## Background
Builders of machine-tool slides, rotary tables and handling arms want to drive an axis without gearing, and without losing steps unnoticed. They need a closed-loop three-phase stepper motor: a stepper with its own position feedback, run from a separate drive that compares the feedback with the command. The machine has its own brake where one is needed.

## Goals
- Hold 35 N m at 6.8 A a phase.
- Step by 1.2 degrees and report 2,500 pulses a turn.
- Turn at up to 1,000 rpm; torque may fall with speed.
- Carry 300 N across the shaft at the middle of its key, and a pull of 330 N along it.
- Hold at full current without pause in air of 40 °C, bolted to a machine.
- Keep out dust and oil mist. No ingress class is asked for.
- Let the feedback parts be exchanged without disturbing the rotor.

## Constraints
- Mounting: 130 mm square flange for M10 bolts on circles of 145 to 155 mm; pilot 100 h7, 4 mm high.
- Shaft end: 24 h6, 50 mm long from a shoulder for the hub, with a key 8 x 7 x 40 (DIN 6885) and an M8 centre hole.
- At most 310 mm behind the mounting face, and 90 mm above the shaft's axis.
- At most 17 kg.
- Supply: 325 V bus in the drive. The power cable ends in an M12 S-coded plug. Feedback runs on 5 V through an eight-pin round socket with a 28 mm shell.
- 3,000 motors a year.
- The maker builds electric motors. It can pay for dedicated tools at this volume, but assembles by hand with simple fixtures.

---

## What 35 N m asks of the gap

Three phases have six current states per rotor tooth, so 360 / (6 × 50) = 1.2° calls for 50 teeth. I choose a hybrid rotor: ring magnets between toothed steel cores.

A rotor of 79.7 mm needs 35 / 0.03985 = 878 N at its rim. The stator core is 150 mm long. The rotor's magnets must feed the teeth along that length:

| Rotor in 150 mm | Core length | Tooth tips per core | Magnet face |
|---|---|---|---|
| One magnet | 73 mm | 7,300 mm² | 3,260 mm² |
| Two magnets | 35 mm | 3,500 mm² | 3,260 mm² |
| Three magnets | 22.5 mm | 2,250 mm² | 3,260 mm² |

Only with three does the magnet have more area than the teeth it feeds. Aluminium spacers part the modules, whose like poles face each other. The shaft is non-magnetic stainless steel, so it doesn't short the magnets.

The stator has twelve poles, alternately with four and three teeth. Each carries 36 turns of 1.12 mm wire, and four coils in series make a phase.

## A light shell that lets go when hot

| Shell | Result |
|---|---|
| Stator sheets as the outside, corners relieved | Adds 3,010 mm² × 150 mm × 5 g/cm³ = 2.3 kg: 17.2 kg, and leaves 300 sheet edges open to oil |
| Steel housing of the same section | Adds 3,010 mm² × 198 mm × 5.15 g/cm³ = 3.1 kg: 18 kg |
| Aluminium housing | 14.94 kg |

Aluminium wins. Its corners are cut back 23 mm each way for the machine's bolts. The core is 0.1 mm larger than the 122 mm bore and is shrunk in. Aluminium outgrows steel by about 0.0014 mm a kelvin at this size, so the grip is gone at about 92 °C, or 63 °C in the largest H7 bore.

A retaining adhesive rated to 200 °C therefore fills the joint, holds the core and carries its heat. A 5 mm key can bear the whole torque alone: about 580 N on 320 mm², or 2 MPa. A shoulder and an aluminium stop ring shut the core in lengthwise.

## Heat without a pause

Full current loses 3 × 6.8² × 0.92 Ω = 128 W cold, and about 175 W hot. I estimate 85 to 110 °C at the frame on a machine. A touch burns at that heat, so the motor bears a hot-surface sign on top, and needs instructions, not written yet, that tell the machine's builder to keep hands off it without shutting out the air. The wire is class F (155 °C); slot liners and wedges must be too, but the model says only PET, whose plain film is class B (130 °C). The encoder's electronics are rated to 125 °C, and the shaft seal is fluoro rubber.

## Centring a rotor that pulls itself aside

The air gap is 0.15 mm. By estimate the magnets pull an off-centre rotor further aside with 18 N a micron, so they take up all play. Both shields have spigots with a transition fit in the housing. Each spigot is turned in one chucking with its bearing seat, their axes within 0.02 mm. Four M5 screws hold each shield, and a dowel clocks it.

The 300 N load puts 376 N on the front bearing and 76 N on the rear one. The hub's shoulder leads to a 30 mm journal, hence a 6206 in front; I put a 6204 behind. Both have C3 clearance, since the stainless shaft outgrows their inner rings.

One bearing must locate the shaft. If the front one did, shaft and housing would differ by about 0.1 mm over the 194.5 mm span when hot, and the encoder's gap would change by that much. So the rear one locates, and the front one floats under a 120 N wave washer.

A forward pull runs through a circlip, the rear bearing and a retainer ring to three M4 screws. The circlip's groove bears 330 N on 30 mm², or 11 MPa. At the output keyway, 35 N m twists the remaining 20 mm core, with its M8 hole, to about 23 MPa. Bending at the 23.5 mm undercut is 7.5 N m, or 6 MPa. Tripled for notches, that makes 69 and 18 MPa; 303 bears about 140 in shear and 240 in bending, in fatigue too.

## Reading 2,500 pulses

A reflective disc of 1,250 lines, read with twofold interpolation, gives 2,500 pulses. The read head could sit in the cover, but the cover has about 0.25 mm of play on its centring ring, so the head would shift over its track at each opening. I put the board on three posts of the rear shield, beside the locating bearing. The disc's hub stops on a step of the shaft, which sets the gap at 0.75 mm. A shroud keeps leads off the disc, its hub and the shaft's end.

## Two ways out for wires

Power leads leave through a slot in the housing's top, under a small hood. The cable passes a grommet in the hood's front wall, and a tie behind it takes a pull. The hood's notch is open below, so it lifts off the cable. The earth core has its own screw and a loop of slack. Eight encoder leads run behind the shroud to the socket on the cover, separated from the winding by the rear shield.

## Pieces and how they are made

| Piece | Material | Process and what it asks |
|---|---|---|
| Housing | aluminium 6063-T6 | extruded: constant section; bored, keyway broached |
| Shields, encoder cover | aluminium A380 | die cast: draft, even walls; fits machined |
| Stator and rotor sheets | M400-50A, 0.5 mm | progressive dies: pegs lock the stacks |
| Shaft | stainless 303 | turned, milled, ground |
| Rotor spacers, end plates | aluminium 5052-H32 | stamped flat rings |
| Stop ring, encoder hub | aluminium 6063-T6, 6061-T6 | turned |
| Bearing retainer | S235 | laser cut, tapped, zinc plated |
| End insulators, hood, shroud | PA6-GF30 V0 | injection moulded without slides |
| Slot liners, wedges | PET laminate | die cut; liners folded hot |
| Gaskets; grommet | NBR | die cut; moulded |
| Encoder board | FR4 | etched, parts placed |
| Labels, hot-surface sign | PET | die cut |

Bought: bearings, magnets, winding wire, lock nut, keys, seal, circlip, wave washer, disc, read head, connectors, cables, earth terminal, cable tie, dowels, washers and screws.

## Building it by hand

1. Insulate, wind and varnish the stator, with the cable joined. Fit its key, coat the core with adhesive and drop it into the heated housing. Press in the stop ring.
2. Bond the rotor on its shaft with unmagnetised magnets, so nothing snaps together in the hand. Tighten the nut, grind, balance and wash, then magnetise.
3. Press on the front bearing. Slip on the retainer, then fit the rear bearing and circlip.
4. Fit the rear shield. Feed the rotor in from the front between two centres, which hold it off the bore. Fit the front shield, then tighten the retainer's screws from behind.
5. Fit board, code wheel, shroud, cover and hood.

For service, cover, shroud, code wheel and board come off rearward in that order; the bearings stay put.

## Check against the brief

| Target | Verdict |
|---|---|
| 35 N m | To be tested. Estimate: 42 N m if 6.8 A is rms, only 36 N m if it is the peak, before leakage at the ends. The buyer must say which, and the leakage be worked out: below 35 N m the core must be longer |
| 1.2°, 2,500 pulses | Met by tooth and line counts |
| 1,000 rpm | To be tested. At 833 Hz and an estimated 13 mH, 6.8 A would need 463 V from a 325 V bus, so torque falls well before. The magnets alone induce about 215 to 260 V a phase there, and the bus gives 133 V, so the drive must weaken their field; the torque left must be worked out |
| 300 N across, 330 N pull | The shaft bears both, at 18 of 240 MPa in bending and 11 MPa on the circlip's groove; bearing life under the added magnetic pull is to be worked out, then tested |
| Full current at 40 °C | To be tested, once the winding's hottest spot is worked out against its ratings |
| Dust and oil mist | To be tested. Shaft, cover, hood, cable and socket have rubber seals; the shields' joint faces get liquid sealant |
| Feedback exchange | Met: the board's 14 mm hole passes the shaft's 11 mm step |
| Flange, pilot, shaft end, plugs | Met: pilot 99.98 x 4 mm, shaft 23.99 x 50 mm. On the 145 mm circle with cap heads only, since a hexagon head can't turn there; the buyer has yet to agree. The bevels in the housing's corners lie 63.64 mm from the axis, so a 16 mm M10 cap head clears them by 72.5 - 8 - 63.64 = 0.86 mm; I allow the painted extrusion 0.5 mm of that. Bevels 0.7 mm shallower would leave 0.15 mm, less than it may vary; these leave 2.6 mm of wall. The 41 mm wide band on top, which only the hood needs, ends behind the flange, where it would stand 1 mm above the 130 mm square |
| 310 mm behind the face | Met: 277 mm |
| 90 mm above the axis | Met: 81 mm, at the hood. A plug on the encoder socket stands higher; ask the buyer whether it counts |
| 17 kg | Met: 14.94 kg |
| 3,000 a year, hand assembly | To be tested: the tools suit the volume, but the hand assembly hasn't been timed |

Weak spots still open:
- Above 63 to 92 °C the core's grip rests on adhesive and key; the adhesive's ageing is to be tested.
- There is no temperature sensor, so the drive must lower the current when the load allows. That doesn't guard a long hold at full current: the winding needs a sensor, and the buyer must grant it two ways, as both plugs are full.
- The nitrile gaskets, grommet and bearing seals last to about 100 °C, but the frame may reach 110 °C: they must become fluoro rubber.
- A hot rotor may stand 0.07 mm off centre by estimate, nearly half its gap, and up to 0.11 mm at the worst tolerances. The magnets' pull steepens as the gap closes, so a motor with the loosest fits must first run hot, with 300 N across its shaft, to show that the rotor doesn't touch. If it does, the bearing seats need steel liners.

design.py (build123d, millimetres) builds the pieces and their assembly, and ends with product, the parts list, where each made piece names the folder of its shop programs. Its other words: bodies: what moves as one, the first standing still; joins: how the copies of a body hold; joints: a tree, each at 0 in the pose drawn; flexible: thin and springy; cables: drawn only; order: each copy with the way it comes from, and how far; show: about six seconds of the product at work; stands: false if it is held, hung or bolted down; mounted: what a wall, door or bench holds; in_place: wound, tied or threaded where it sits; carries: the load of its use; yearly: how many are made in a year; spec: the ratings, loads, sizes and flows of such a product; drives: what moves each axis; tools: tool points with their payload; tolerances: datums, sizes and fits that matter, by piece. Part 1 of 2:

FILE: design.py
"""Closed-loop three-phase hybrid stepper motor, 130 mm frame: 35 N m, 6.8 A, 1.2 degrees a step, 2500 pulses a turn.

Round the motor's axis each piece is built with z toward the shaft's end and y up. Stations named ..._AT are measured from the rear shield's back.
"""

import math

from build123d import *


# ---- Frame
FRAME, BODY_L = 130, 225
REAR_T, FLANGE_T = 15, 12
HOUSING_L = BODY_L - REAR_T - FLANGE_T
FLANGE_AT = BODY_L - FLANGE_T
LOBE, BEVEL, EDGE_R = 42, 6, 1.2  # half a side between the corner reliefs; the bevel at a relief's root, which clears an M10 cap head on the inner bolt circle by 0.86
BAND_W, BAND_H = 41, 1  # raised band along the top, for the hood; it ends behind the flange
GROOVE_W, GROOVES = 5, ((13, 1.3), (20, 3), (27, 5.5))  # from the middle of a side, depth
TIE_R, TIE_ANGLES, TIE_L, TIE_HOLE = 68.5, (30, 120, 210, 300), 20, 5.5  # four M5 at each end, in a pinwheel
TIE_TAP, TIE_DRILL = 16, 19
DOWEL_D, DOWEL_L, DOWEL_ANGLE = 4, 12, 60  # clocks each shield
DOWEL_TIGHT, DOWEL_FREE, DOWEL_DEEP = 3.98, 4.2, 7.5
FRONT_BORE, REAR_BORE, SPIGOT_H, SPIGOT_OVER = 122, 121, 4, 0.02  # the spigots have a transition fit in H7 bores, since the rotor's magnets take up any play; the screws draw them home
IN_LINE = 0.02  # zone that holds the axes of a spigot and its bearing seat, or of the housing's two bores
LEAD_SLOT_W, LEAD_SLOT_L, LEAD_SLOT_R = 18, 7, 3.2  # way for the power leads
LEAD_IN = 0.5
TAP_DRILL = {3: 2.5, 4: 3.3, 5: 4.2, 8: 6.8}
PITCH = {3: 0.5, 4: 0.7, 5: 0.8, 8: 1.25}

# ---- Die castings
STOCK, DRAFT, CORE_DRAFT, CAST_R, ROOT_R = 0.5, 1.3, 2.5, 1.5, 0.6
RIM_R, RIB_T, RIBS, WEB_T = 58, 3, 8, 3.5  # inside both shields
BAY_FROM, BAY_OUT, BAY_TO, LOBE_BOSS_R = 13, 60, 37, 6.8  # bays hollow the rim beside each lobe; their wall slants past the side grooves and leaves 3 of sealing land
CORED_D, CORED_PILOT_D, CORED_DEEP = 5, 3.1, 9

# ---- Bearings and seal
FRONT_BEARING, REAR_BEARING = (30, 62, 16, 40.3, 9.5), (20, 47, 14, 28.6, 7.9)  # 6206 and 6204: bore, outside, width, inner ring's outside, ball
FRONT_BEARING_AT, REAR_BEARING_AT = 199, 5.5
JOURNAL_OVER, SEAT_OVER = 0.012, 0.01  # k5 journals, H6 seats
WAVE_OD, WAVE_ID, WAVE_T, WAVE_H, WAVE_PRESS = 61.6, 52.3, 0.7, 2.8, 0.15  # 5.5 high when free, 120 N as fitted; its crests press on bearing and shield
RETAINER_D, RETAINER_T, RETAINER_GAP = 70, 4, 0.2  # clamps the rear outer ring, which stands proud of the hub by the gap, so the shaft has no end float
RETAINER_R, RETAINER_ANGLES, RETAINER_HOLE = 28.5, (22.5, 157.5, 270), 4.5  # three M4 from behind, between the board's posts
RETAINER_AT = REAR_BEARING_AT + REAR_BEARING[2]
SHAFT_CLIP_D, SHAFT_CLIP_T, SHAFT_GROOVE_W = 19, 1.2, 1.3  # DIN 471 20 x 1.2
SEAL_OD, SEAL_W = 47, 7

# ---- Rear shield
REAR_HUB_D, REAR_HUB_H, REAR_HOLE = 56, RETAINER_AT - RETAINER_GAP, 41
COUNTERBORE_D, COUNTERBORE_DEEP = 9.5, 6.5
RING_D, RING_WALL, RING_H = 73.5, 2.5, 3.5  # pilot for the cover
POST_D, POST_H, POST_R, POST_ANGLES = 7.5, 8, 27, (90, 215, 325)  # carry the encoder board, which fits one way only
POST_PILOT_D, POST_PILOT_H, POST_TAP, POST_DRILL = 4.9, 1.2, 8.7, 10.7  # a milled pilot on each post centres the board
BOSS_D, BOSS_TAP, BOSS_DRILL = 8.5, 10, 12  # for the cover's screws and the earth screw
EARTH_R, SPOT_FACE_D = 44, 10
STOP_D = 6.6  # the cover's screws clamp on pads as high as the squeezed gasket

# ---- Front shield: 130 mm stepper flange, pilot 100 h7, four slots of 11 for bolts on circles of 145 to 155
MOUNT_PCD, MOUNT_INNER_PCD, MOUNT_D, FLANGE_R = 155, 145, 11, 3
PILOT_D, PILOT_H = 100, 4
NOTCH_W, NOTCH_DEEP = 11, 5.5
FRONT_HUB_D, SHAFT_HOLE = 70, 33
EAR_POCKET_R, EAR_POCKET_SIDE, SEAL_POCKET_R, POCKET_W = 72.5, 10.3, 30, 5.2  # pockets keep the flange's walls even
BEARING_FACE = FRONT_BEARING_AT - FLANGE_AT
WAVE_SEAT = BEARING_FACE + FRONT_BEARING[2] + WAVE_H
SEAL_SEAT = WAVE_SEAT + SEAL_W + 1

# ---- Encoder cover
GASKET_T, GASKET_GAP = 1, 0.8  # flat gaskets are squeezed by a fifth
COVER_D, COVER_L, COVER_WALL, COVER_BORE, COVER_DRAFT, CUP_DRAFT = 80.2, 51.4, 3, 74, 0.7, 1.2
DISH_D, DISH_DEEP = 68, 0.6
FOOT, FOOT_T, FOOT_R, FOOT_SCREWS, FOOT_HOLE = 82, 7.2, 7.5, 70, 4.5
COVER_GASKET, COVER_GASKET_BORE, COVER_GASKET_HOLE = FOOT - 0.4, RING_D + 2 * ROOT_R, 8
FIN_T, FIN_PITCH, FIN_END_R, PAD_BLEND, FOOT_EDGE_R = 3.1, 6.4, 0.7, 1.5, 0.6
SIDE_FIN, BOTTOM_FIN = (42.4, 40.8), (40.8, 39.8)  # length, tip's distance from the axis
SIDE_FINS, BOTTOM_FINS = (-3, -2, -1, 1, 2, 3, 4), (-4, -3, -2, 2, 3, 4)  # in pitches from the middle
PAD, PAD_TOP, PAD_R, PAD_AT = 38, 54.3, 3, -23
PAD_WALL, PAD_TAP, PAD_DRILL = 3, 7.5, 9.5
PAD_Z = PAD_AT + GASKET_GAP

# ---- Encoder socket: 28 mm aviation shell with a square flange, holes on a 30 mm square
SOCKET_FLANGE, SOCKET_T, SOCKET_SCREWS, SOCKET_D, SOCKET_H = 37.5, 4, 30, 31, 22.5
SOCKET_BACK_D, SOCKET_BACK_L, CUP_L, CUP_R = 26, 8, 4, 8
CAP_D, CAP_RIM_D, CAP_H, CAP_T, STRAP_W, STRAP_T, STRAP_OUT = 34, 37, 15.3, 1.7, 10, 1.2, 27.5
WASHER_T = 1

# ---- Hood, built with x along the motor and z up
HOOD_AT, HOOD_L, HOOD_W, HOOD_H, HOOD_TOP_W = 8.5, 25, 40, 13.5, 23.4
HOOD_SKIRT, HOOD_BACK_H, HOOD_BEVEL, HOOD_WALL = 2.1, 6.1, 9, 2
HOOD_SCREW_X, HOOD_SCREW_Y, HOOD_SEAT, HOOD_RECESS, HOOD_HOLE = (9.6, 19.4), 15.2, 4, 6.2, 3.2
HOOD_GASKET_T, HOOD_GAP = 2, 1.5  # squeezed 25% on the housing and 17% on the shield's drafted edge
HOOD_FOOT_D, HOOD_GASKET_HOLE = 5.2, 5.6  # the screws clamp through four feet
HOOD_TAP, HOOD_DRILL = 5.3, 6.3  # blind
HOOD_ROOM_W = 21

# ---- Motor cable, 4 x 1 mm2: it leaves the hood's front through a grommet and drops behind the housing
CABLE_D, CABLE_H, CABLE_BEND, CABLE_SIDE = 7, 5, 22, 76  # its axis above the hood's rim; bend radius; from the motor's axis to where it hangs
CORE_D, CORE_PITCH, CORE_BEND = 1.7, 2.4, 5.6
OUTLET_W, OUTLET_TOP_W, OUTLET_H = 15, 11, 10  # the hood's notch wedges the grommet down on the gasket
GROMMET_L, GROMMET_W, GROMMET_BORE, GROMMET_SQUEEZE = 4, 18, 6.8, 0.5  # its block bears on the inside of the hood's wall
STOP_TIE_W, STOP_TIE_T, STOP_TIE_HEAD = 2.5, 1, (3.6, 5, 4.7)  # a cable tie round the jacket bears on the grommet and takes a pull
PLUG_D, PLUG_L, PLUG_THREAD, PLUG_REACH, PLUG_RING_L, PLUG_PIN_R = 20, 58, 12, 8.5, 16, 2.9  # M12 power plug, S coding, IEC 61076-2-111

# ---- Labels: length along the motor, height, station and height of the middle
LABEL_T, LABEL_R = 0.2, 1
RATING_LABEL, MAKER_LABEL = (32, 52, 171, -1), (15, 26, 205, -1)
HOT_SIGN = (36, 36, 120, FRAME / 2 + BAND_H)  # hot-surface warning ISO 7010-W017, flat on the top band

# ---- Stator
SHEET = 0.5
CORE_AT, CORE_L = 42, 150
STATOR_D, STATOR_BORE = FRONT_BORE + 0.1, 80  # bonded shrink fit: above 92 C the housing outgrows the interference, and a retaining adhesive for 200 C holds the core and carries its heat
CORE_KEY, CORE_KEY_L, CORE_KEY_R, CORE_KEY_ANGLE = 5, CORE_L - 0.4, 58.6, 240  # a fitted key clocks the core, and can bear the whole torque at any heat
CORE_NOTCH_W, CORE_KEYWAY_W, CORE_KEYWAY_TO = 4.98, 5.01, 63.9  # the key is driven into the core; the adhesive fills what play the broached keyway leaves
STOP_RING_BORE, STOP_RING_L = 118, 14  # of the housing's metal, so it stays tight when hot; the front spigot backs it
INTERLOCK_D, INTERLOCK_H, INTERLOCK_GRIP, STATOR_INTERLOCK_R, ROTOR_INTERLOCK_R = 2, 0.3, 0.02, 49, 27  # half-sheared pegs lock each sheet to the next as the die stacks them
POLES, POLE_W, SLOT_IN, SLOT_OUT, SLOT_R, SHOE_R = 12, 10, 43.8, 55, 1.25, 0.5
POLE_TEETH = ((4, 6.9), (3, 7.2))  # count and pitch in degrees, on the poles in turn
TOOTH_W, GAP_FLANK, GAP_R = 2, 15, 1.2
PIN_HOLE, PIN_R = 3, 57.5  # six holes align the stack and take the insulators' pegs
LINER_T, LINER_MOUTH, WEDGE_T, WEDGE_W, WEDGE_R = 0.25, 3, 0.5, 12.2, 2  # the liner's lips line the pole shoes; the wedge lies behind them and laps each by 4.6
PLATE_T, PLATE_D, GUARD_H, GUARD_T, PEG_D, PEG_L = 2.5, 120, 13, 1.6, 2.8, 3  # end insulator; its plate is the creepage path from coil to core
INNER_GUARD, OUTER_GUARD = (42.8, 11.5), (56.8, 12)  # radius to the middle, width
WOUND_L = CORE_L + 2 * PLATE_T
WIRE_D, TURNS, COIL_FROM = 1.12, 36, 44.74  # 53 m of wire a phase give 0.92 ohm
NEEDLE_LANE, SLEEVE_D = 2.6, 1.7  # the lane between two coils passes the winding needle and parts the phases

# ---- Rotor
ROTOR_D, ROTOR_TEETH = 79.7, 50  # air gap 0.15; 50 teeth and six current states give 1.2 degrees
MODULES, ROTOR_CORE_L = 3, 22.5
MAGNET_D, MAGNET_T = 72, 4
SPACER_T, END_PLATE_T, END_PLATE_D = 1.5, 4, 70
ROTOR_BORE, RING_BORE = 32, 32.2
TONGUE_W, TONGUE_R, DRIVE_GROOVE_W, DRIVE_GROOVE_R = 5.96, 13.7, 6, 13.5
INTERLOCK_ANGLE, INTERLOCK_SLOT_L, INTERLOCK_FREE_D = 45, 3, 2.5  # a pack's end sheet grips one peg in a round hole and the opposite one in a radial slot, and clears the other two
NUT_THREAD, NUT_PITCH, NUT_D, NUT_T = 30, 1.5, 45, 7  # KM6

# ---- Shaft: end 24 h6 x 50 with a key DIN 6885 A 8 x 7 x 40 and a centre hole M8
SHAFT_D, SHAFT_OUT = 24, 50
SHOULDER_AT = BODY_L + PILOT_H + 2  # a hub seats here, clear of the pilot's face
UNDERCUT_D, UNDERCUT_W, SEAL_LEAD = 23.5, 2, 1.5
SHAFT_END = SHOULDER_AT + SHAFT_OUT
KEY_W, KEY_H, KEY_L, KEYWAY_DEEP, KEYWAY_W = 8, 7, 40, 4, 7.98
KEY_AT = SHOULDER_AT + SHAFT_OUT / 2
END_TAP, END_DRILL, END_CENTRE_D, STUB_CENTRE_D = 19, 25, 11, 3
STUB_D, STUB_END, STUB_STEP_D, JOURNAL_AT, FLAT_R, FLAT_L = 7.99, -24, 11, 1, 3.4, 9  # the encoder's hub stops on the step, which sets the optical gap
NECK_D, RELIEF_D, THREAD_AT, RELIEF_AT, SEAT_AT = 26, 27.6, 28, 37.5, 40.5
SEAT_D, COLLAR_D = ROTOR_BORE - 0.04, 38
COLLAR_AT = CORE_AT + CORE_L + END_PLATE_T

# ---- Encoder: a disc of 1250 lines, read with twofold interpolation
BOARD_D, BOARD_T, BOARD_HOLE, BOARD_PILOT_HOLE = 66, 1.6, 14, 5
TRACK_R, HEAD_SIZE, HEAD_GAP = 15.9, (4, 4, 1.05), 0.75
DISC_D, DISC_T, DISC_BORE = 36, 1, 12  # the disc is centred by its track, under a microscope, while its adhesive sets
HUB_D, HUB_L, HUB_FLANGE_D, HUB_FLANGE_T, HUB_BORE, HUB_LEAD_IN, SET_SCREW_Z = 16, 11, 24, 2, 8, 0.4, 7
SHROUD_BORE, SHROUD_H, SHROUD_WALL, SHROUD_EAR_W, SHROUD_EAR_T, SHROUD_HOLE = 38.4, 16, 1.6, 8, 2, 3.2  # shuts all that turns off from leads and dust
HEADER_R, HEADER_SIZE, WAYS, WAY_PITCH, PLUG_H, PLUG_GRIP = 26, (20, 5, 6.6), 8, 2, 8.5, 0.04
BOARD_FACE = -POST_H - BOARD_T
DISC_AT = BOARD_FACE - HEAD_SIZE[2] - HEAD_GAP

ON_BASE = (Align.CENTER, Align.CENTER, Align.MIN)


# ---- Sketches and tools that several pieces share


def polar(r, angle):
    return r * math.cos(math.radians(angle)), r * math.sin(math.radians(angle))


def turned(points, angle):
    """Corners (x, y) or (x, y, radius), turned about the origin."""
    c, s = polar(1, angle)
    return [(x * c - y * s, x * s + y * c, *radius) for x, y, *radius in points]


def lean(depth, draft):
    return depth * math.tan(math.radians(draft))


def outline(corners, plane=Plane.XY):
    """A face through corners (x, y) or (x, y, radius)."""
    with BuildSketch(plane) as sketch:
        with BuildLine():
            FilletPolyline([c[:2] for c in corners], radius=[c[2] if len(c) > 2 else 0 for c in corners], close=True)
        make_face()
    return sketch.sketch


def spin(profile, mode=Mode.ADD):
    """Revolves corners (r, z) or (r, z, radius) about z."""
    return revolve(outline(profile, Plane.XZ), Axis.Z, mode=mode)


def ring(outside, bore, thickness):
    with BuildPart() as part:
        with BuildSketch():
            Circle(outside / 2)
            Circle(bore / 2, mode=Mode.SUBTRACT)
        extrude(amount=thickness)
    return part.part


def drilled(d, depth, thread=0, thread_depth=0):
    """The room of a blind hole that runs down from z = 0 and ends in the drill's point."""
    mouth = [(thread / 2, 0), (thread / 2, -thread_depth), (d / 2, -thread_depth)] if thread else [(d / 2, 0)]
    with BuildPart() as hole:
        spin([(0, 0), *mouth, (d / 2, -depth), (0, -depth - lean(d / 2, 20))])
    return hole.part


def tapped(thread, thread_depth, depth):
    return drilled(TAP_DRILL[thread], depth, thread, thread_depth)


def from_below(x, y, z):
    return Location((x, y, z), (180, 0, 0))


def square_of(pitch):
    return [(x * pitch / 2, y * pitch / 2) for x, y in ((1, 1), (-1, 1), (-1, -1), (1, -1))]


def band_corners(inset):
    w, top = BAND_W / 2 - inset, FRAME / 2 - inset
    return [(w + 0.2, top), (w, top + BAND_H), (-w, top + BAND_H), (-w - 0.2, top)]


def frame_corners(inset=0):
    """The square with relieved corners that the housing and the rear shield share."""
    h, lobe = FRAME / 2 - inset, LOBE - inset
    relief = [(h, lobe, EDGE_R), (lobe + BEVEL, lobe, EDGE_R), (lobe, lobe + BEVEL, EDGE_R), (lobe, h, EDGE_R)]
    return relief + band_corners(inset) + turned(relief, 90) + turned(relief, 180) + turned(relief, 270)


def flange_corners(inset=0):
    return [(x, y, FLANGE_R) for x, y in square_of(FRAME - 2 * inset)]


TIES = [polar(TIE_R, angle) for angle in TIE_ANGLES]
DOWEL, *FREE_LOBES = [polar(TIE_R, DOWEL_ANGLE + 90 * k) for k in range(4)]
RETAINER_SCREWS = [polar(RETAINER_R, angle) for angle in RETAINER_ANGLES]
POSTS = [polar(POST_R, angle) for angle in POST_ANGLES]
EARTH = (EARTH_R, 0)
HOOD_SCREWS = [(x, side * HOOD_SCREW_Y) for x in HOOD_SCREW_X for side in (-1, 1)]
HOOD_TAPS = [(y, HOOD_AT + x - REAR_T) for x, y in HOOD_SCREWS]  # across and along the housing


# ---- Housing


def housing_section():
    with BuildSketch() as section:
        add(outline(frame_corners()))
        for place, depth in GROOVES:
            with GridLocations(FRAME, 2 * place, 2, 2):
                RectangleRounded(2 * depth, GROOVE_W, 0.5, mode=Mode.SUBTRACT)
    return section.sketch


def core_keyway():
    """In the thick of a lower lobe."""
    half = CORE_KEYWAY_W / 2
    return outline(turned([(CORE_KEY_R, -half), (CORE_KEYWAY_TO, -half), (CORE_KEYWAY_TO, half), (CORE_KEY_R, half)], CORE_KEY_ANGLE))


def housing_bore():
    """From the front: the seat of stator and front shield, the stator's shoulder, the rear shield's seat."""
    front, rear, step = FRONT_BORE / 2, REAR_BORE / 2, CORE_AT - REAR_T
    return [(front + LEAD_IN, HOUSING_L), (front, HOUSING_L - LEAD_IN), (front, step), (rear, step), (rear, LEAD_IN), (rear + LEAD_IN, 0)]


def make_housing():
    with BuildPart() as housing:
        extrude(housing_section(), HOUSING_L)
        extrude(core_keyway(), HOUSING_L, mode=Mode.SUBTRACT)
        spin([(0, HOUSING_L), *housing_bore(), (0, 0)], Mode.SUBTRACT)
        with Locations(*[Pos(x, y, HOUSING_L) for x, y in TIES], *[from_below(x, y, 0) for x, y in TIES]):
            add(tapped(5, TIE_TAP, TIE_DRILL), mode=Mode.SUBTRACT)
        with Locations(Pos(*DOWEL, HOUSING_L), from_below(*DOWEL, 0)):
            add(drilled(DOWEL_TIGHT, DOWEL_DEEP), mode=Mode.SUBTRACT)
        with BuildSketch(Plane.XZ.offset(-FRAME / 2 - BAND_H)):
            RectangleRounded(LEAD_SLOT_W, 2 * LEAD_SLOT_L, LEAD_SLOT_R)
        extrude(amount=12, mode=Mode.SUBTRACT)
        with Locations([Location((x, FRAME / 2 + BAND_H, z), (-90, 0, 0)) for x, z in HOOD_TAPS]):
            add(tapped(3, HOOD_TAP, HOOD_DRILL), mode=Mode.SUBTRACT)
    return housing.part


# ---- Rear shield


def bay_outline(z, inset, through_spigot=False):
    out, boss_x, boss_y, start, end = BAY_OUT - inset, TIES[0][0] - LOBE_BOSS_R - inset, TIES[0][1] - LOBE_BOSS_R - inset, BAY_FROM + inset, BAY_TO - inset
    wall = [(out, start, 1.2), (boss_x + 3, boss_y, 4), (boss_x, boss_y + 3, 4), (boss_x, end, 1.5)]
    return outline([(boss_x - 2, start), *([(FRAME / 2, start), (FRAME / 2, end)] if through_spigot else wall), (LOBE + 6, end, 1.5), (LOBE + 1 + inset, BAY_TO - 5)], Plane.XY.offset(z))


def bays(lugs, joint, floor):
    """The eight bays of a shield, which part its spigot into lugs."""
    with BuildPart() as pair:
        loft([bay_outline(joint, 0), bay_outline(floor, lean(abs(joint - floor), DRAFT + 0.3))])
        fillet(pair.edges().group_by(Axis.Z)[-1 if floor > joint else 0], ROOT_R)
        loft([bay_outline(joint, -0.3, True), bay_outline(lugs, -0.5, True)])
        mirror(about=Plane.XZ)
    return [pair.part.rotate(Axis.Z, 90 * k) for k in range(4)]


def rib_pockets(hub, rim, depth, bosses=()):
    """The pockets between a shield's ribs, down from z = 0."""
    with BuildPart() as pockets:
        with BuildSketch() as mouths:
            Circle(rim)
            Circle(hub, mode=Mode.SUBTRACT)
            with PolarLocations((hub + rim) / 2, RIBS):
                Rectangle(rim - hub + 2, RIB_T - 0.6, mode=Mode.SUBTRACT)
            for place in bosses:
                with Locations(place):
                    Circle(BOSS_D / 2, mode=Mode.SUBTRACT)
            fillet(mouths.vertices(), CAST_R)
        extrude(amount=-depth, taper=DRAFT + 0.3)
        fillet(pockets.edges().group_by(Axis.Z)[0], ROOT_R)
    return pockets.part


def cored(d, depth):
    """The room of a die's pin, down from z = 0."""
    with BuildPart() as pin:
        spin([(0, 0), (d / 2, 0), (d / 2 - lean(depth, CORE_DRAFT), -depth, 0.6), (0, -depth)])
    return pin.part


def roots(casting, z):
    """The whole circles in which rings and posts meet the face at z."""
    return casting.edges().filter_by_position(Axis.Z, z - 0.01, z + 0.01).filter_by(lambda edge: edge.is_closed)


def rear_shield_casting():
    joint, top, spigot, hub, seat = REAR_T + STOCK, REAR_T + SPIGOT_H, REAR_BORE / 2 + STOCK, REAR_HUB_D / 2, REAR_BEARING[1] / 2 - STOCK
    pilot, floor, nose, bosses = RING_D / 2, REAR_BEARING_AT + STOCK, REAR_HUB_H + STOCK, [*square_of(FOOT_SCREWS), EARTH]
    with BuildPart() as casting:
        loft([outline(frame_corners(lean(joint, DRAFT))), outline(frame_corners(), Plane.XY.offset(joint))])
        spin([(0, joint), (spigot, joint), (spigot - 0.2, top), (hub, top), (hub - lean(nose - top, CORE_DRAFT), nose), (0, nose)])
        fillet(roots(casting, joint), ROOT_R)
        spin([(hub, top), (hub + 0.2, REAR_T - RIB_T, ROOT_R), (RIM_R + 0.1, REAR_T - RIB_T, ROOT_R), (RIM_R + 0.3, top)], Mode.SUBTRACT)
        with Locations([(x, y, REAR_T - RIB_T) for x, y in bosses]):
            Cone(BOSS_D / 2, BOSS_D / 2 - 0.2, RIB_T + STOCK, align=ON_BASE)
        with Locations([(x, y, REAR_T - RIB_T) for x, y in RETAINER_SCREWS]):
            Cone(BOSS_D / 2, BOSS_D / 2 - 0.3, nose - REAR_T + RIB_T, align=ON_BASE)
        with Locations((0, 0, REAR_T - RIB_T + ROOT_R)):
            add(rib_pockets(hub + 0.3, RIM_R, REAR_T - RIB_T + ROOT_R - WEB_T, bosses + RETAINER_SCREWS), mode=Mode.SUBTRACT)
        add(bays(top, joint, WEB_T + 0.5), mode=Mode.SUBTRACT)
        spin([(pilot, 0), (pilot - 0.2, -RING_H, 0.8), (pilot - RING_WALL + 0.3, -RING_H, 0.8), (pilot - RING_WALL, 0)])
        with Locations([from_below(x, y, 0) for x, y in POSTS]):
            Cone(POST_D / 2 + lean(POST_H, CORE_DRAFT), POST_D / 2, POST_H + POST_PILOT_H, align=ON_BASE)
        with Locations([from_below(x, y, 0) for x, y in square_of(FOOT_SCREWS)]):
            Cone(STOP_D / 2, STOP_D / 2 - 0.1, GASKET_GAP, align=ON_BASE)
        fillet(roots(casting, 0), ROOT_R)
        spin([(0, 0), (REAR_HOLE / 2 - STOCK - 0.2, 0), (REAR_HOLE / 2 - STOCK, floor), (seat - 0.3, floor, 0.5), (seat + 0.2, nose), (0, nose)], Mode.SUBTRACT)
        pins = ((cored(COUNTERBORE_D - 2 * STOCK, COUNTERBORE_DEEP - STOCK), [from_below(x, y, 0) for x, y in TIES]),
                (cored(CORED_D, CORED_DEEP - 1.5), [Pos(x, y, joint) for x, y in TIES]),
                (cored(CORED_D, CORED_DEEP + 1.5), [Pos(x, y, joint) for x, y in FREE_LOBES]),
                (cored(RETAINER_HOLE - STOCK, CORED_DEEP), [place for x, y in RETAINER_SCREWS for place in (Pos(x, y, nose), from_below(x, y, 0))]),
                (cored(CORED_PILOT_D, CORED_DEEP), [Pos(*DOWEL, joint), Pos(*EARTH, joint), *[from_below(x, y, -GASKET_GAP) for x, y in square_of(FOOT_SCREWS)]]))
        add([place * pin for pin, places in pins for place in places], mode=Mode.SUBTRACT)
        with BuildSketch(Plane.XY.offset(joint)):  # no lug on top, where the power leads pass
            with Locations((0, RIM_R + 1)):
                Rectangle(2 * BAY_FROM + 2, 8)
        extrude(amount=SPIGOT_H, mode=Mode.SUBTRACT)
    return casting.part


def rear_spigot():
    r, top = (REAR_BORE + SPIGOT_OVER) / 2, REAR_T + SPIGOT_H
    return [(r - LEAD_IN, top), (r, top - LEAD_IN), (r, REAR_T)]


def rear_seat():
    r = (REAR_BEARING[1] + SEAT_OVER) / 2
    return [(r + LEAD_IN, REAR_HUB_H), (r, REAR_HUB_H - LEAD_IN), (r, REAR_BEARING_AT), (REAR_HOLE / 2, REAR_BEARING_AT), (REAR_HOLE / 2, 0)]


def make_rear_shield():
    with BuildPart() as shield:
        add(rear_shield_casting())
        spin([*rear_spigot(), (FRAME, REAR_T), (FRAME, REAR_T + SPIGOT_H)], Mode.SUBTRACT)
        spin([(0, REAR_HUB_H), *rear_seat(), (0, 0)], Mode.SUBTRACT)
        split(bisect_by=Plane.XY.offset(REAR_HUB_H), keep=Keep.BOTTOM)
        with Locations(RETAINER_SCREWS):
            Cylinder(RETAINER_HOLE / 2, REAR_HUB_H, align=ON_BASE, mode=Mode.SUBTRACT)
        with Locations(TIES):
            Cylinder(COUNTERBORE_D / 2, COUNTERBORE_DEEP, align=ON_BASE, mode=Mode.SUBTRACT)
            Cylinder(TIE_HOLE / 2, REAR_T, align=ON_BASE, mode=Mode.SUBTRACT)
        with Locations((*EARTH, REAR_T)):
            Cylinder(SPOT_FACE_D / 2, 2 * STOCK, align=ON_BASE, mode=Mode.SUBTRACT)
        with Locations([from_below(x, y, -POST_H) for x, y in POSTS]):
            add(ring(SPOT_FACE_D, POST_PILOT_D, 2 * POST_PILOT_H), mode=Mode.SUBTRACT)
        with Locations([from_below(x, y, -POST_H - POST_PILOT_H) for x, y in POSTS]):
            add(tapped(3, POST_TAP, POST_DRILL), mode=Mode.SUBTRACT)
        with Locations([from_below(x, y, -GASKET_GAP) for x, y in square_of(FOOT_SCREWS)], Pos(*EARTH, REAR_T)):
            add(tapped(4, BOSS_TAP, BOSS_DRILL), mode=Mode.SUBTRACT)
        with Locations((*DOWEL, REAR_T)):
            add(drilled(DOWEL_FREE, DOWEL_DEEP), mode=Mode.SUBTRACT)
    return shield.part


def make_bearing_retainer():
    with BuildPart() as retainer:
        add(ring(RETAINER_D, REAR_HOLE, RETAINER_T))
        with Locations([(x, y, RETAINER_T) for x, y in RETAINER_SCREWS]):
            Hole(4 / 2, RETAINER_T)
    return retainer.part


# ---- Front shield


def mounting_slot():
    """Cast to size, up from the joint face; it lies along +x."""
    with BuildPart() as slot:
        with BuildSketch(Plane.XY.offset(-STOCK)):
            with Locations(((MOUNT_PCD + MOUNT_INNER_PCD) / 4, 0)):
                SlotCenterToCenter((MOUNT_PCD - MOUNT_INNER_PCD) / 2, MOUNT_D)
        extrude(amount=FLANGE_T + 2 * STOCK, taper=-CORE_DRAFT)
    return slot.part


def screw_notch():
    """Takes a screw's head, and is open to the flange's edge."""
    with BuildPart() as notch:
        with BuildSketch():
            with Locations((NOTCH_W / 2, 0)):
                SlotCenterToCenter(NOTCH_W, NOTCH_W)
        extrude(amount=NOTCH_DEEP + 2 * STOCK, taper=-CORE_DRAFT)
        fillet(notch.edges().group_by(Axis.Z)[0], ROOT_R)
    return notch.part


def front_shield_casting():
    joint, face, nose = -STOCK, FLANGE_T + STOCK, FLANGE_T + PILOT_H + STOCK
    spigot, hub, pilot = FRONT_BORE / 2 + STOCK, FRONT_HUB_D / 2, PILOT_D / 2 + STOCK
    seat, seal, hole = FRONT_BEARING[1] / 2 - STOCK, SEAL_OD / 2 - STOCK, SHAFT_HOLE / 2 - STOCK
    ribs, floor, deep = 1.2, FLANGE_T - WEB_T, FLANGE_T + PILOT_H - WEB_T
    with BuildPart() as casting:
        loft([outline(flange_corners(), Plane.XY.offset(joint)), outline(flange_corners(lean(face, DRAFT)), Plane.XY.offset(face))])
        spin([(0, face), (pilot, face), (pilot - 0.2, nose), (0, nose)])
        spin([(0, joint), (spigot, joint), (spigot - 0.2, -SPIGOT_H), (hub, -SPIGOT_H), (hub - lean(-BEARING_FACE - SPIGOT_H, CORE_DRAFT), BEARING_FACE), (0, BEARING_FACE)])
        fillet(roots(casting, face) + roots(casting, joint), ROOT_R)
        spin([(hub, -SPIGOT_H), (hub + 0.2, ribs, ROOT_R), (RIM_R + 0.3, ribs, ROOT_R), (RIM_R + 0.5, -SPIGOT_H)], Mode.SUBTRACT)
        with Locations(from_below(0, 0, ribs - ROOT_R)):
            add([rib_pockets(hub + 0.3, rim, bottom - ribs + ROOT_R) for rim, bottom in ((RIM_R + 0.2, floor), (pilot - 4.5, deep))], mode=Mode.SUBTRACT)
        add(bays(-SPIGOT_H, joint, floor - 2), mode=Mode.SUBTRACT)
        low, wide, narrow = WAVE_SEAT + WEB_T, POCKET_W / 2, POCKET_W / 2 - 0.5
        spin([(SEAL_POCKET_R - wide, nose), (SEAL_POCKET_R - narrow, low, CAST_R), (SEAL_POCKET_R + narrow, low, CAST_R), (SEAL_POCKET_R + wide, nose)], Mode.SUBTRACT)
        with PolarLocations(0, 4, 45):
            add(mounting_slot(), mode=Mode.SUBTRACT)
        with PolarLocations(EAR_POCKET_R, 4, 45), Locations((0, -EAR_POCKET_SIDE, face), (0, EAR_POCKET_SIDE, face)):
            add(cored(POCKET_W, face - WEB_T), mode=Mode.SUBTRACT)
        pins = ((cored(CORED_D, FLANGE_T - NOTCH_DEEP - 1.5), TIES), (cored(CORED_D, CORED_DEEP), FREE_LOBES), (cored(CORED_PILOT_D, CORED_DEEP), [DOWEL]))
        add([from_below(x, y, joint) * pin for pin, places in pins for x, y in places], mode=Mode.SUBTRACT)
        spin([(0, BEARING_FACE), (seat + 0.2, BEARING_FACE), (seat - 0.3, WAVE_SEAT - STOCK, 0.5), (seal + 0.1, WAVE_SEAT - STOCK), (seal - 0.2, SEAL_SEAT - STOCK, 0.5), (hole, SEAL_SEAT - STOCK), (hole - 0.2, nose), (0, nose)], Mode.SUBTRACT)
        with Locations([Location((x, y, FLANGE_T - NOTCH_DEEP), (0, 0, angle - TIE_ANGLES[0])) for (x, y), angle in zip(TIES, TIE_ANGLES)]):
            add(screw_notch(), mode=Mode.SUBTRACT)
    return casting.part


def front_spigot():
    r = (FRONT_BORE + SPIGOT_OVER) / 2
    return [(r - LEAD_IN, -SPIGOT_H), (r, LEAD_IN - SPIGOT_H), (r, 0)]


def front_seat():
    r, seal, hole = (FRONT_BEARING[1] + SEAT_OVER) / 2, SEAL_OD / 2, SHAFT_HOLE / 2
    return [(r + LEAD_IN, BEARING_FACE), (r, BEARING_FACE + LEAD_IN), (r, WAVE_SEAT), (seal + 0.3, WAVE_SEAT), (seal, WAVE_SEAT + 0.8), (seal, SEAL_SEAT), (hole, SEAL_SEAT), (hole, FLANGE_T + PILOT_H + STOCK)]


def front_pilot():
    r, nose = (PILOT_D - 0.02) / 2, FLANGE_T + PILOT_H
    return [(r - LEAD_IN, nose), (r, nose - LEAD_IN), (r, FLANGE_T)]


def make_front_shield():
    nose = FLANGE_T + PILOT_H
    with BuildPart() as shield:
        add(front_shield_casting())
        spin([*front_spigot(), (FRAME, 0), (FRAME, -SPIGOT_H)], Mode.SUBTRACT)
        spin([(0, BEARING_FACE), *front_seat(), (0, nose + STOCK)], Mode.SUBTRACT)
        spin([(0, nose), *front_pilot(), (FRAME, FLANGE_T), (FRAME, nose + 1), (0, nose + 1)], Mode.SUBTRACT)
        with Locations([(x, y, FLANGE_T) for x, y in TIES]):
            Hole(TIE_HOLE / 2, FLANGE_T)
        with Locations(from_below(*DOWEL, 0)):
            add(drilled(DOWEL_FREE, DOWEL_DEEP), mode=Mode.SUBTRACT)
    return shield.part


# ---- Encoder cover

COVER_PARTING = PAD_Z + PAD / 2


def cover_room():
    bottom = COVER_WALL + DISH_DEEP - COVER_L
    return [(0, STOCK), (COVER_BORE / 2, STOCK), (COVER_BORE / 2 - lean(-bottom, DRAFT), bottom, CAST_R), (0, bottom)]


def pad_core():
    """The room that the die's slide leaves in the socket's pad, between the four screws' bosses."""
    sections = []
    for y, inset in ((PAD_TOP + STOCK, 0), (COVER_BORE / 2 - 9, 0.7)):
        side, boss = PAD / 2 - PAD_WALL - inset, SOCKET_SCREWS / 2 - PAD_WALL - inset
        corner = [(side, boss, 1), (boss, boss, PAD_WALL - 0.5), (boss, side, 1)]
        sections.append(outline([c for k in range(4) for c in turned(corner, 90 * k)], Plane((0, y, PAD_Z), x_dir=(1, 0, 0), z_dir=(0, 1, 0))))
    with BuildPart() as core:
        loft(sections)
    return core.part


def foot_outline(z, inset):
    return outline([(x, y, FOOT_R) for x, y in square_of(FOOT - 2 * inset)], Plane.XY.offset(z))


def fin_outline(offset, reach, inset):
    t, tip = FIN_T / 2 - inset, reach - 2 * inset
    root = math.sqrt((COVER_D / 2 - 2) ** 2 - (abs(offset) + FIN_T / 2) ** 2)
    return [(root, offset - t), (tip, offset - t, 0.8), (tip, offset + t, 0.8), (root, offset + t)]


def cover_cup():
    """The cup, with the socket's pad blended into it."""
    r, end = COVER_D / 2, -COVER_L
    w, slim, back = PAD / 2 + 0.3, PAD / 2 + 0.3 - lean(PAD, COVER_DRAFT), PAD_Z - PAD / 2
    with BuildPart() as cup:
        spin([(0, COVER_PARTING), (r + lean(FOOT_T + COVER_PARTING, CUP_DRAFT), COVER_PARTING), (r - lean(COVER_L - FOOT_T, CUP_DRAFT), end, 1), (DISH_D / 2 + 0.3, end), (DISH_D / 2, end + DISH_DEEP), (0, end + DISH_DEEP)])
        with BuildSketch(Plane.XZ.offset(-r + 12)):
            add(outline([(w, COVER_PARTING), (-w, COVER_PARTING), (-slim, back, PAD_R), (slim, back, PAD_R)]))
        extrude(amount=-(PAD_TOP + STOCK - r + 12))
        fillet(cup.edges(Select.NEW).filter_by(lambda edge: edge.center().Z < COVER_PARTING - 1), PAD_BLEND)
    return cup.part


def fin(offset, length, reach):
    """From inside the foot to its rounded end; it stands out along +x."""
    with BuildPart() as blade:
        loft([outline(fin_outline(offset, reach, inset), Plane.XY.offset(z)) for z, inset in ((1 - FOOT_T, 0), (-length, lean(length - FOOT_T, COVER_DRAFT + 0.1)))])
        fillet(blade.edges().group_by(Axis.Z)[0].sort_by(Axis.X)[1:], FIN_END_R)
    return blade.part


def cover_casting():
    with BuildPart() as casting:
        loft([foot_outline(-FOOT_T, lean(FOOT_T + COVER_PARTING, 2 * DRAFT)), foot_outline(COVER_PARTING, 0), foot_outline(STOCK, lean(STOCK - COVER_PARTING, 2 * DRAFT))], ruled=True)
        fillet(casting.edges().group_by(Axis.Z)[0], FOOT_EDGE_R)
        add(cover_cup())
        for angle, sense, places, size in ((0, 1, SIDE_FINS, SIDE_FIN), (180, -1, SIDE_FINS, SIDE_FIN), (270, 1, BOTTOM_FINS, BOTTOM_FIN)):
            add([fin(sense * k * FIN_PITCH, *size) for k in places], rotation=(0, 0, angle))
        spin(cover_room(), Mode.SUBTRACT)
        add(pad_core(), mode=Mode.SUBTRACT)
    return casting.part


def make_encoder_cover():
    with BuildPart() as cover:
        add(cover_casting())
        split(bisect_by=Plane.XY, keep=Keep.BOTTOM)
        split(bisect_by=Plane.XZ.offset(-PAD_TOP), keep=Keep.TOP)
        with Locations(square_of(FOOT_SCREWS)):
            Hole(FOOT_HOLE / 2, FOOT_T)
        with Locations([Location((x, PAD_TOP, PAD_Z + z), (-90, 0, 0)) for x, z in square_of(SOCKET_SCREWS)]):
            add(tapped(3, PAD_TAP, PAD_DRILL), mode=Mode.SUBTRACT)
    return cover.part


def make_cover_gasket():
    with BuildPart() as gasket:
        with BuildSketch():
            RectangleRounded(COVER_GASKET, COVER_GASKET, FOOT_R)
            Circle(COVER_GASKET_BORE / 2, mode=Mode.SUBTRACT)
            with Locations(square_of(FOOT_SCREWS)):
                Circle(COVER_GASKET_HOLE / 2, mode=Mode.SUBTRACT)
        extrude(amount=GASKET_T)
    return gasket.part


# ---- Hood


def hood_body(inset):
    """The hood's outer form, or with a wall's inset the room in it."""
    w, top_w, top, low = HOOD_W / 2 - inset, HOOD_TOP_W / 2 - inset / 2, HOOD_H - inset, -1 if inset else 0
    back, front = inset, HOOD_L - inset
    with BuildPart() as body:
        extrude(outline([(-w, low), (w, low), (w - 0.1, HOOD_SKIRT - inset / 3), (top_w, top, 0.6), (-top_w, top, 0.6), (0.1 - w, HOOD_SKIRT - inset / 3)], Plane.YZ), HOOD_L, dir=(1, 0, 0))
        side = [(back, low), (front, low), (front - lean(HOOD_H, 1), top + 1), (HOOD_BEVEL + inset / 3 + 1.2, top + 1), (back + lean(HOOD_BACK_H, 1.5), HOOD_BACK_H - inset / 2)]
        extrude(outline(side, Plane.XZ), HOOD_W, both=True, mode=Mode.INTERSECT)
    return body.part


def hood_room():
    """What the mould's core leaves: the room between the screws' seats."""
    with BuildPart() as room:
        add(hood_body(HOOD_WALL))
        with BuildSketch(Plane.XY.offset(-1)):
            with Locations([(HOOD_SCREW_X[0] - HOOD_RECESS / 2 - 1.5, side * (HOOD_ROOM_W + HOOD_W / 2) / 2) for side in (-1, 1)]):
                Rectangle(HOOD_L, HOOD_W / 2, align=(Align.MIN, Align.CENTER))
        extrude(amount=HOOD_H + 1, taper=-1, mode=Mode.SUBTRACT)
        with BuildSketch(Plane.XY.offset(-1)):
            with Locations((sum(HOOD_SCREW_X) / 2, 0)):
                RectangleRounded(2.4, HOOD_W - 2 * HOOD_WALL, 1)
        extrude(amount=HOOD_SKIRT + 1, taper=2)
    return room.part


def trapezium(width, top_width, bottom, top, radius):
    return [(-width / 2, bottom), (width / 2, bottom), (top_width / 2, top, radius), (-top_width / 2, top, radius)]


def hood_notch():
    """Takes the grommet, and is open below, so that the hood lifts off the cable."""
    with BuildPart() as notch:
        extrude(outline(trapezium(OUTLET_W, OUTLET_TOP_W, 0, OUTLET_H, 2), Plane.YZ.offset(HOOD_L - HOOD_WALL - 1)), HOOD_WALL + 2, dir=(1, 0, 0))
    return notch.part


def hood_recesses():
    with BuildPart() as recesses:
        with Locations(HOOD_SCREWS):
            Cone(HOOD_HOLE / 2, HOOD_HOLE / 2 + 0.08, HOOD_SEAT, align=ON_BASE)
        with Locations([from_below(x, y, 0) for x, y in HOOD_SCREWS]):
            Cone(HOOD_HOLE / 2, HOOD_HOLE / 2 + 0.04, HOOD_GAP, align=ON_BASE)
        with BuildSketch(Plane.XY.offset(HOOD_SEAT)):  # open to the hood's flanks
            with Locations([(x, y + math.copysign(HOOD_RECESS / 2, y)) for x, y in HOOD_SCREWS]):
                SlotCenterToCenter(HOOD_RECESS, HOOD_RECESS, rotation=90)
        extrude(amount=HOOD_H, taper=-1)
    return recesses.part


def make_hood():
    with BuildPart() as hood:
        add(hood_body(0))
        with Locations([from_below(x, y, 0) for x, y in HOOD_SCREWS]):
            Cone(HOOD_FOOT_D / 2, HOOD_FOOT_D / 2 - 0.04, HOOD_GAP, align=ON_BASE)
        add([hood_room(), hood_notch(), hood_recesses()], mode=Mode.SUBTRACT)
    return hood.part


GASKET_WINDOW = (REAR_T - HOOD_AT + LEAD_SLOT_L / 2, LEAD_SLOT_L - 1, LEAD_SLOT_W - 1, 1.5)  # middle, length, width, radius: its edge guards the leads


def make_hood_gasket():
    middle, length, width, radius = GASKET_WINDOW
    with BuildPart() as gasket:
        with BuildSketch():
            RectangleRounded(HOOD_L, HOOD_W, 1, align=(Align.MIN, Align.CENTER))
            with Locations((middle, 0)):
                RectangleRounded(length, width, radius, mode=Mode.SUBTRACT)
            with Locations(HOOD_SCREWS):
                Circle(HOOD_GASKET_HOLE / 2, mode=Mode.SUBTRACT)
        extrude(amount=HOOD_GASKET_T)
    return gasket.part


def make_cable_grommet():
    """Round the cable along z, with y up: the block lies in the hood's room, the neck in its notch. Both are drawn as moulded, larger than they sit."""
    low, more = -CABLE_H, GROMMET_SQUEEZE
    with BuildPart() as grommet:
        extrude(outline(trapezium(GROMMET_W, GROMMET_W - 2, low, low + HOOD_H - HOOD_WALL + more, 1)), GROMMET_L, dir=(0, 0, -1))
        extrude(outline(trapezium(OUTLET_W + 2 * more, OUTLET_TOP_W + 2 * more, low, low + OUTLET_H + more, 2)), HOOD_WALL, dir=(0, 0, 1))
        Hole(GROMMET_BORE / 2)
    return grommet.part


def label(length, height):
    with BuildPart() as film:
        with BuildSketch():
            RectangleRounded(length, height, LABEL_R)
        extrude(amount=LABEL_T)
    return film.part


def make_rating_label():
    return label(*RATING_LABEL[:2])


def make_maker_label():
    return label(*MAKER_LABEL[:2])


def make_hot_surface_sign():
    return label(*HOT_SIGN[:2])


# ---- Stator

POLE_STEP = 360 / POLES
POLE_ANGLES = [90 - k * POLE_STEP for k in range(POLES)]  # pole 1 is on top
SLOT_ANGLES = [angle - POLE_STEP / 2 for angle in POLE_ANGLES]
PIN_HOLES = [polar(PIN_R, angle) for angle in POLE_ANGLES[::2]]
STATOR_INTERLOCKS = [polar(STATOR_INTERLOCK_R, angle) for angle in POLE_ANGLES[::2]]  # the last sheet's pegs stand in the insulator's hollow saddles


def slot_half(u, inset=0):
    """Half a slot's width at the distance u from the axis."""
    return lean(u, POLE_STEP / 2) - (POLE_W / 2 + inset) / math.cos(math.radians(POLE_STEP / 2))


def tooth_gap(r, pitch, way):
    """A round-bottomed gap between two teeth on the radius r, along +x; way is 1 if it points outward."""
    half, over = (r * math.radians(pitch) - TOOTH_W) / 2, 1
    mouth = half + lean(over, GAP_FLANK)
    return [(r - way * over, -mouth), (r + way * half / lean(1, GAP_FLANK), 0, GAP_R), (r - way * over, mouth)]


def pole_gaps():
    gaps = []
    for k, angle in enumerate(POLE_ANGLES):
        count, pitch = POLE_TEETH[k % 2]
        gaps += [turned(tooth_gap(STATOR_BORE / 2, pitch, 1), angle + (i - (count - 2) / 2) * pitch) for i in range(count - 1)]
    return gaps


def stator_slots(bore=STATOR_BORE):
    """Each winding slot with its mouth, which lies nearer to the pole with three teeth."""
    shoes = [POLE_STEP / 2 - (count - 1) * pitch / 2 - math.degrees(TOOTH_W / STATOR_BORE) for count, pitch in POLE_TEETH]
    slots, inside = [], bore / 2 - 1
    for k, angle in enumerate(SLOT_ANGLES):
        left, right = shoes[k % 2], shoes[1 - k % 2]
        slot = [(inside, -lean(inside, right)), (SLOT_IN, -lean(SLOT_IN, right)), (SLOT_IN, -slot_half(SLOT_IN), SHOE_R), (SLOT_OUT, -slot_half(SLOT_OUT), SLOT_R),
                (SLOT_OUT, slot_half(SLOT_OUT), SLOT_R), (SLOT_IN, slot_half(SLOT_IN), SHOE_R), (SLOT_IN, lean(SLOT_IN, left)), (inside, lean(inside, left))]
        slots.append(turned(slot, angle))
    return slots


def stator_rim(d):
    """Six notches, so that the sheets can be stacked turned by 60 degrees; one takes the key."""
    with BuildSketch() as rim:
        Circle(d / 2)
        with PolarLocations(CORE_KEY_R, POLES // 2, CORE_KEY_ANGLE):
            RectangleRounded(CORE_KEY, CORE_NOTCH_W, 0.25, align=(Align.MIN, Align.CENTER), mode=Mode.SUBTRACT)
    return rim.sketch


def interlocks(places):
    """A pit in the sheet's underside and a peg above it, at each place."""
    with Locations(places):
        Cylinder(INTERLOCK_D / 2, INTERLOCK_H, align=ON_BASE, mode=Mode.SUBTRACT)
        with Locations((0, 0, SHEET)):
            Cylinder((INTERLOCK_D + INTERLOCK_GRIP) / 2, INTERLOCK_H, align=ON_BASE)


def make_stator_sheet():
    with BuildPart() as sheet:
        with BuildSketch():
            add(stator_rim(STATOR_D))
            Circle(STATOR_BORE / 2, mode=Mode.SUBTRACT)
            add([outline(cut) for cut in stator_slots() + pole_gaps()], mode=Mode.SUBTRACT)
            with Locations(PIN_HOLES):
                Circle(PIN_HOLE / 2, mode=Mode.SUBTRACT)
        extrude(amount=SHEET)
        interlocks(STATOR_INTERLOCKS)
    return sheet.part


def stop_ring_rim():
    r = STATOR_D / 2
    return [(r - LEAD_IN, 0), (r, LEAD_IN), (r, STOP_RING_L)]


def make_stop_ring():
    with BuildPart() as stop:
        spin([(STOP_RING_BORE / 2, 0), *stop_ring_rim(), (STOP_RING_BORE / 2, STOP_RING_L)])
    return stop.part


SADDLE_R = POLE_W / 2 + LINER_T
SADDLE_FROM, SADDLE_TO = INNER_GUARD[0], OUTER_GUARD[0]


def insulator_pockets():
    """The saddles are cored out from below."""
    with BuildPart() as pockets:
        with BuildSketch():
            with PolarLocations((SADDLE_FROM + SADDLE_TO) / 2 - 0.5, POLES):
                RectangleRounded(SADDLE_TO - SADDLE_FROM - 4, POLE_W - 4.8, 1)
        extrude(amount=PLATE_T + SADDLE_R - 2.2, taper=6)
    return pockets.part


def make_end_insulator():
    with BuildPart() as insulator:
        with BuildSketch():
            Circle(PLATE_D / 2)
            Circle(STATOR_BORE / 2 + 0.8, mode=Mode.SUBTRACT)
            add([outline(slot) for slot in stator_slots()], mode=Mode.SUBTRACT)
        extrude(amount=PLATE_T)
        for angle in POLE_ANGLES:  # a half-round saddle under each coil's end
            with BuildSketch(Plane.YZ.rotated((0, 0, angle)).offset(SADDLE_FROM)):
                with Locations((0, PLATE_T)):
                    Ellipse(POLE_W / 2, SADDLE_R)
                    Rectangle(2 * POLE_W, 2 * POLE_W, align=(Align.CENTER, Align.MIN), mode=Mode.INTERSECT)
            extrude(amount=SADDLE_TO - SADDLE_FROM)
        with BuildSketch(Plane.XY.offset(PLATE_T)):  # guards keep the coil off the rotor and the housing
            for radius, width in (INNER_GUARD, OUTER_GUARD):
                with PolarLocations(radius, POLES):
                    RectangleRounded(GUARD_T, width, 0.5)
        extrude(amount=GUARD_H, taper=0.7)
        with Locations([from_below(x, y, 0) for x, y in PIN_HOLES]):
            Cone(PEG_D / 2, PEG_D / 2 - 0.2, PEG_L, align=ON_BASE)
        add(insulator_pockets(), mode=Mode.SUBTRACT)
    return insulator.part


def make_slot_liner():
    """Lies on the slot's back and flanks and turns in under both pole shoes; the slot points along +x."""
    back, lip, mouth = SLOT_OUT - LINER_T, SLOT_IN + LINER_T, LINER_MOUTH / 2
    half = [(SLOT_OUT, slot_half(SLOT_OUT), SLOT_R), (SLOT_IN, slot_half(SLOT_IN), SHOE_R), (SLOT_IN, mouth), (lip, mouth),
            (lip, slot_half(lip, LINER_T), SHOE_R - LINER_T), (back, slot_half(back, LINER_T), SLOT_R - LINER_T)]
    other_half = [(u, -v, *radius) for u, v, *radius in half[::-1]]
    with BuildPart() as liner:
        extrude(outline(half + other_half), WOUND_L, dir=(0, 0, 1))
    return liner.part


def make_slot_wedge():
    with BuildPart() as wedge:
        with BuildSketch():
            RectangleRounded(WOUND_L, WEDGE_W, WEDGE_R)
        extrude(amount=WEDGE_T)
    return wedge.part

def make_coil():
    """The turns on one pole as one body; the pole points along +x."""
    far, gap = SLOT_OUT - LINER_T, NEEDLE_LANE / 2
    back = turned([(far, -gap, 1), (far, -slot_half(far, LINER_T), 1.2)], POLE_STEP / 2)
    side = [(COIL_FROM, lean(COIL_FROM, POLE_STEP / 2) - gap, 1), *back, (COIL_FROM, SADDLE_R, 0.6)]
    with BuildPart() as coil:
        extrude(outline(side), WOUND_L / 2, both=True)
        revolve(outline(side, Plane.XY.offset(WOUND_L / 2)), Axis((0, 0, WOUND_L / 2), (1, 0, 0)), 180)
        add(coil.part.rotate(Axis.X, 180))
    return coil.part


# ---- Rotor

ROTOR_STEP = 360 / ROTOR_TEETH
ROTOR_INTERLOCKS = [polar(ROTOR_INTERLOCK_R, INTERLOCK_ANGLE + 90 * k) for k in range(4)]
LOCATING_PEG, CLOCKING_PEG = ROTOR_INTERLOCKS[::2]
FREE_PEGS = ROTOR_INTERLOCKS[1::2]


def rotor_gaps():
    """The teeth stand a quarter pitch off the tongue, so a sheet that is turned over is offset by half a pitch."""
    return [turned(tooth_gap(ROTOR_D / 2, ROTOR_STEP, -1), 90 + (k + 0.25) * ROTOR_STEP) for k in range(ROTOR_TEETH)]


def rotor_hole():
    with BuildSketch() as hole:
        Circle(ROTOR_BORE / 2)
        with Locations((0, TONGUE_R)):
            RectangleRounded(TONGUE_W, TONGUE_W, 0.4, align=(Align.CENTER, Align.MIN), mode=Mode.SUBTRACT)
    return hole.sketch


def rotor_outline():
    with BuildSketch() as teeth:
        Circle(ROTOR_D / 2)
        add([rotor_hole(), *[outline(gap) for gap in rotor_gaps()]], mode=Mode.SUBTRACT)
    return teeth.sketch


def make_rotor_sheet():
    with BuildPart() as sheet:
        extrude(rotor_outline(), SHEET)
        interlocks(ROTOR_INTERLOCKS)
    return sheet.part


def make_rotor_end_sheet():
    """Pierced for the next sheet's pegs: it parts one pack from another in the die, and its holes show which way up a pack lies."""
    with BuildPart() as sheet:
        extrude(rotor_outline(), SHEET)
        with BuildSketch():
            with Locations(LOCATING_PEG):
                Circle(INTERLOCK_D / 2)
            with Locations(CLOCKING_PEG):
                SlotOverall(INTERLOCK_SLOT_L, INTERLOCK_D, rotation=INTERLOCK_ANGLE)
            with Locations(FREE_PEGS):
                Circle(INTERLOCK_FREE_D / 2)
        extrude(amount=SHEET, mode=Mode.SUBTRACT)
    return sheet.part


def make_rotor_spacer():
    return ring(END_PLATE_D, RING_BORE, SPACER_T)


def make_rotor_end_plate():
    return ring(END_PLATE_D, RING_BORE, END_PLATE_T)


def make_ring_magnet():
    return ring(MAGNET_D, RING_BORE, MAGNET_T)


def shaft_rear():
    """From the encoder's stub up to the collar, without the grooves."""
    stub, step, journal, neck, thread, seat = STUB_D / 2, STUB_STEP_D / 2, (REAR_BEARING[0] + JOURNAL_OVER) / 2, NECK_D / 2, NUT_THREAD / 2, SEAT_D / 2
    shoulder, c = RETAINER_AT, LEAD_IN
    return [(stub - c, STUB_END), (stub, STUB_END + c), (stub, DISC_AT), (step, DISC_AT), (step, JOURNAL_AT), (journal - c, JOURNAL_AT), (journal, JOURNAL_AT + c), (journal, shoulder), (neck, shoulder), (neck, THREAD_AT),
            (thread - 1.2, THREAD_AT), (thread, THREAD_AT + 1.2), (thread, SEAT_AT), (seat - c, SEAT_AT), (seat, SEAT_AT + c), (seat, COLLAR_AT), (COLLAR_D / 2, COLLAR_AT)]


def shaft_front():
    """From the output end back to the collar, without the undercut."""
    end, journal = (SHAFT_D - 0.01) / 2, (FRONT_BEARING[0] + JOURNAL_OVER) / 2
    return [(end - 1, SHAFT_END), (end, SHAFT_END - 1), (end, SHOULDER_AT), (journal - LEAD_IN, SHOULDER_AT), (journal, SHOULDER_AT - SEAL_LEAD), (journal, FRONT_BEARING_AT), (COLLAR_D / 2, FRONT_BEARING_AT)]


DRIVE_GROOVE = (THREAD_AT - DRIVE_GROOVE_W, COLLAR_AT - 0.5)


def make_shaft():
    with BuildPart() as shaft:
        spin([(0, STUB_END), *shaft_rear(), *shaft_front()[::-1], (0, SHAFT_END)])
        for d, start, end in ((SHAFT_CLIP_D, REAR_BEARING_AT - SHAFT_GROOVE_W, REAR_BEARING_AT), (RELIEF_D, RELIEF_AT, SEAT_AT), (UNDERCUT_D, SHOULDER_AT, SHOULDER_AT + UNDERCUT_W)):
            spin([(d / 2, start), (COLLAR_D / 2, start), (COLLAR_D / 2, end), (d / 2, end)], Mode.SUBTRACT)
        with Locations((0, 0, SHAFT_END)):
            add(tapped(8, END_TAP, END_DRILL), mode=Mode.SUBTRACT)
        for d, end, way in ((END_CENTRE_D, SHAFT_END, -1), (STUB_CENTRE_D, STUB_END, 1)):  # 60 degree centres
            spin([(0, end), (d / 2, end), (0, end + way * lean(d / 2, 60))], Mode.SUBTRACT)
        for floor, start, end, width in ((SHAFT_D / 2 - KEYWAY_DEEP, KEY_AT - KEY_L / 2, KEY_AT + KEY_L / 2, KEYWAY_W), (DRIVE_GROOVE_R, *DRIVE_GROOVE, DRIVE_GROOVE_W)):
            with BuildSketch(Plane.XZ.offset(-floor)):
                with Locations((0, (start + end) / 2)):
                    SlotOverall(end - start, width, rotation=90)
            extrude(amount=-KEY_H, mode=Mode.SUBTRACT)
        with Locations((0, FLAT_R, STUB_END)):
            Box(STUB_D, STUB_D, FLAT_L, align=(Align.CENTER, Align.MIN, Align.MIN), mode=Mode.SUBTRACT)
    return shaft.part


# ---- Encoder


def hub_profile():
    """From the disc's side: spigot, flange, boss."""
    spigot, boss, back = DISC_BORE / 2 - 0.03, HUB_D / 2, DISC_T + HUB_FLANGE_T
    return [(spigot - 0.3, 0), (spigot, 0.3), (spigot, DISC_T), (HUB_FLANGE_D / 2, DISC_T), (HUB_FLANGE_D / 2, back), (boss, back), (boss, HUB_L - 0.3), (boss - 0.3, HUB_L)]


def make_encoder_hub():
    bore = HUB_BORE / 2
    with BuildPart() as hub:
        spin([(bore, HUB_LEAD_IN), (bore + HUB_LEAD_IN, 0), *hub_profile(), (bore, HUB_L)])
        with Locations(Location((0, 0, SET_SCREW_Z), (-90, 0, 0))):
            Cylinder(3 / 2, HUB_D, align=ON_BASE, mode=Mode.SUBTRACT)
    return hub.part


def make_encoder_board():
    with BuildPart() as board:
        with BuildSketch():
            Circle(BOARD_D / 2)
            Circle(BOARD_HOLE / 2, mode=Mode.SUBTRACT)
            with Locations(POSTS):
                Circle(BOARD_PILOT_HOLE / 2, mode=Mode.SUBTRACT)
        extrude(amount=BOARD_T)
    return board.part


def shroud_profile(wall):
    """The room in the shroud, or with its wall the outer form."""
    r, top = SHROUD_BORE / 2 + wall, SHROUD_H + wall
    return [(0, 0), (r, 0), (r - lean(top, 1), top, 1 + wall), (0, top)]
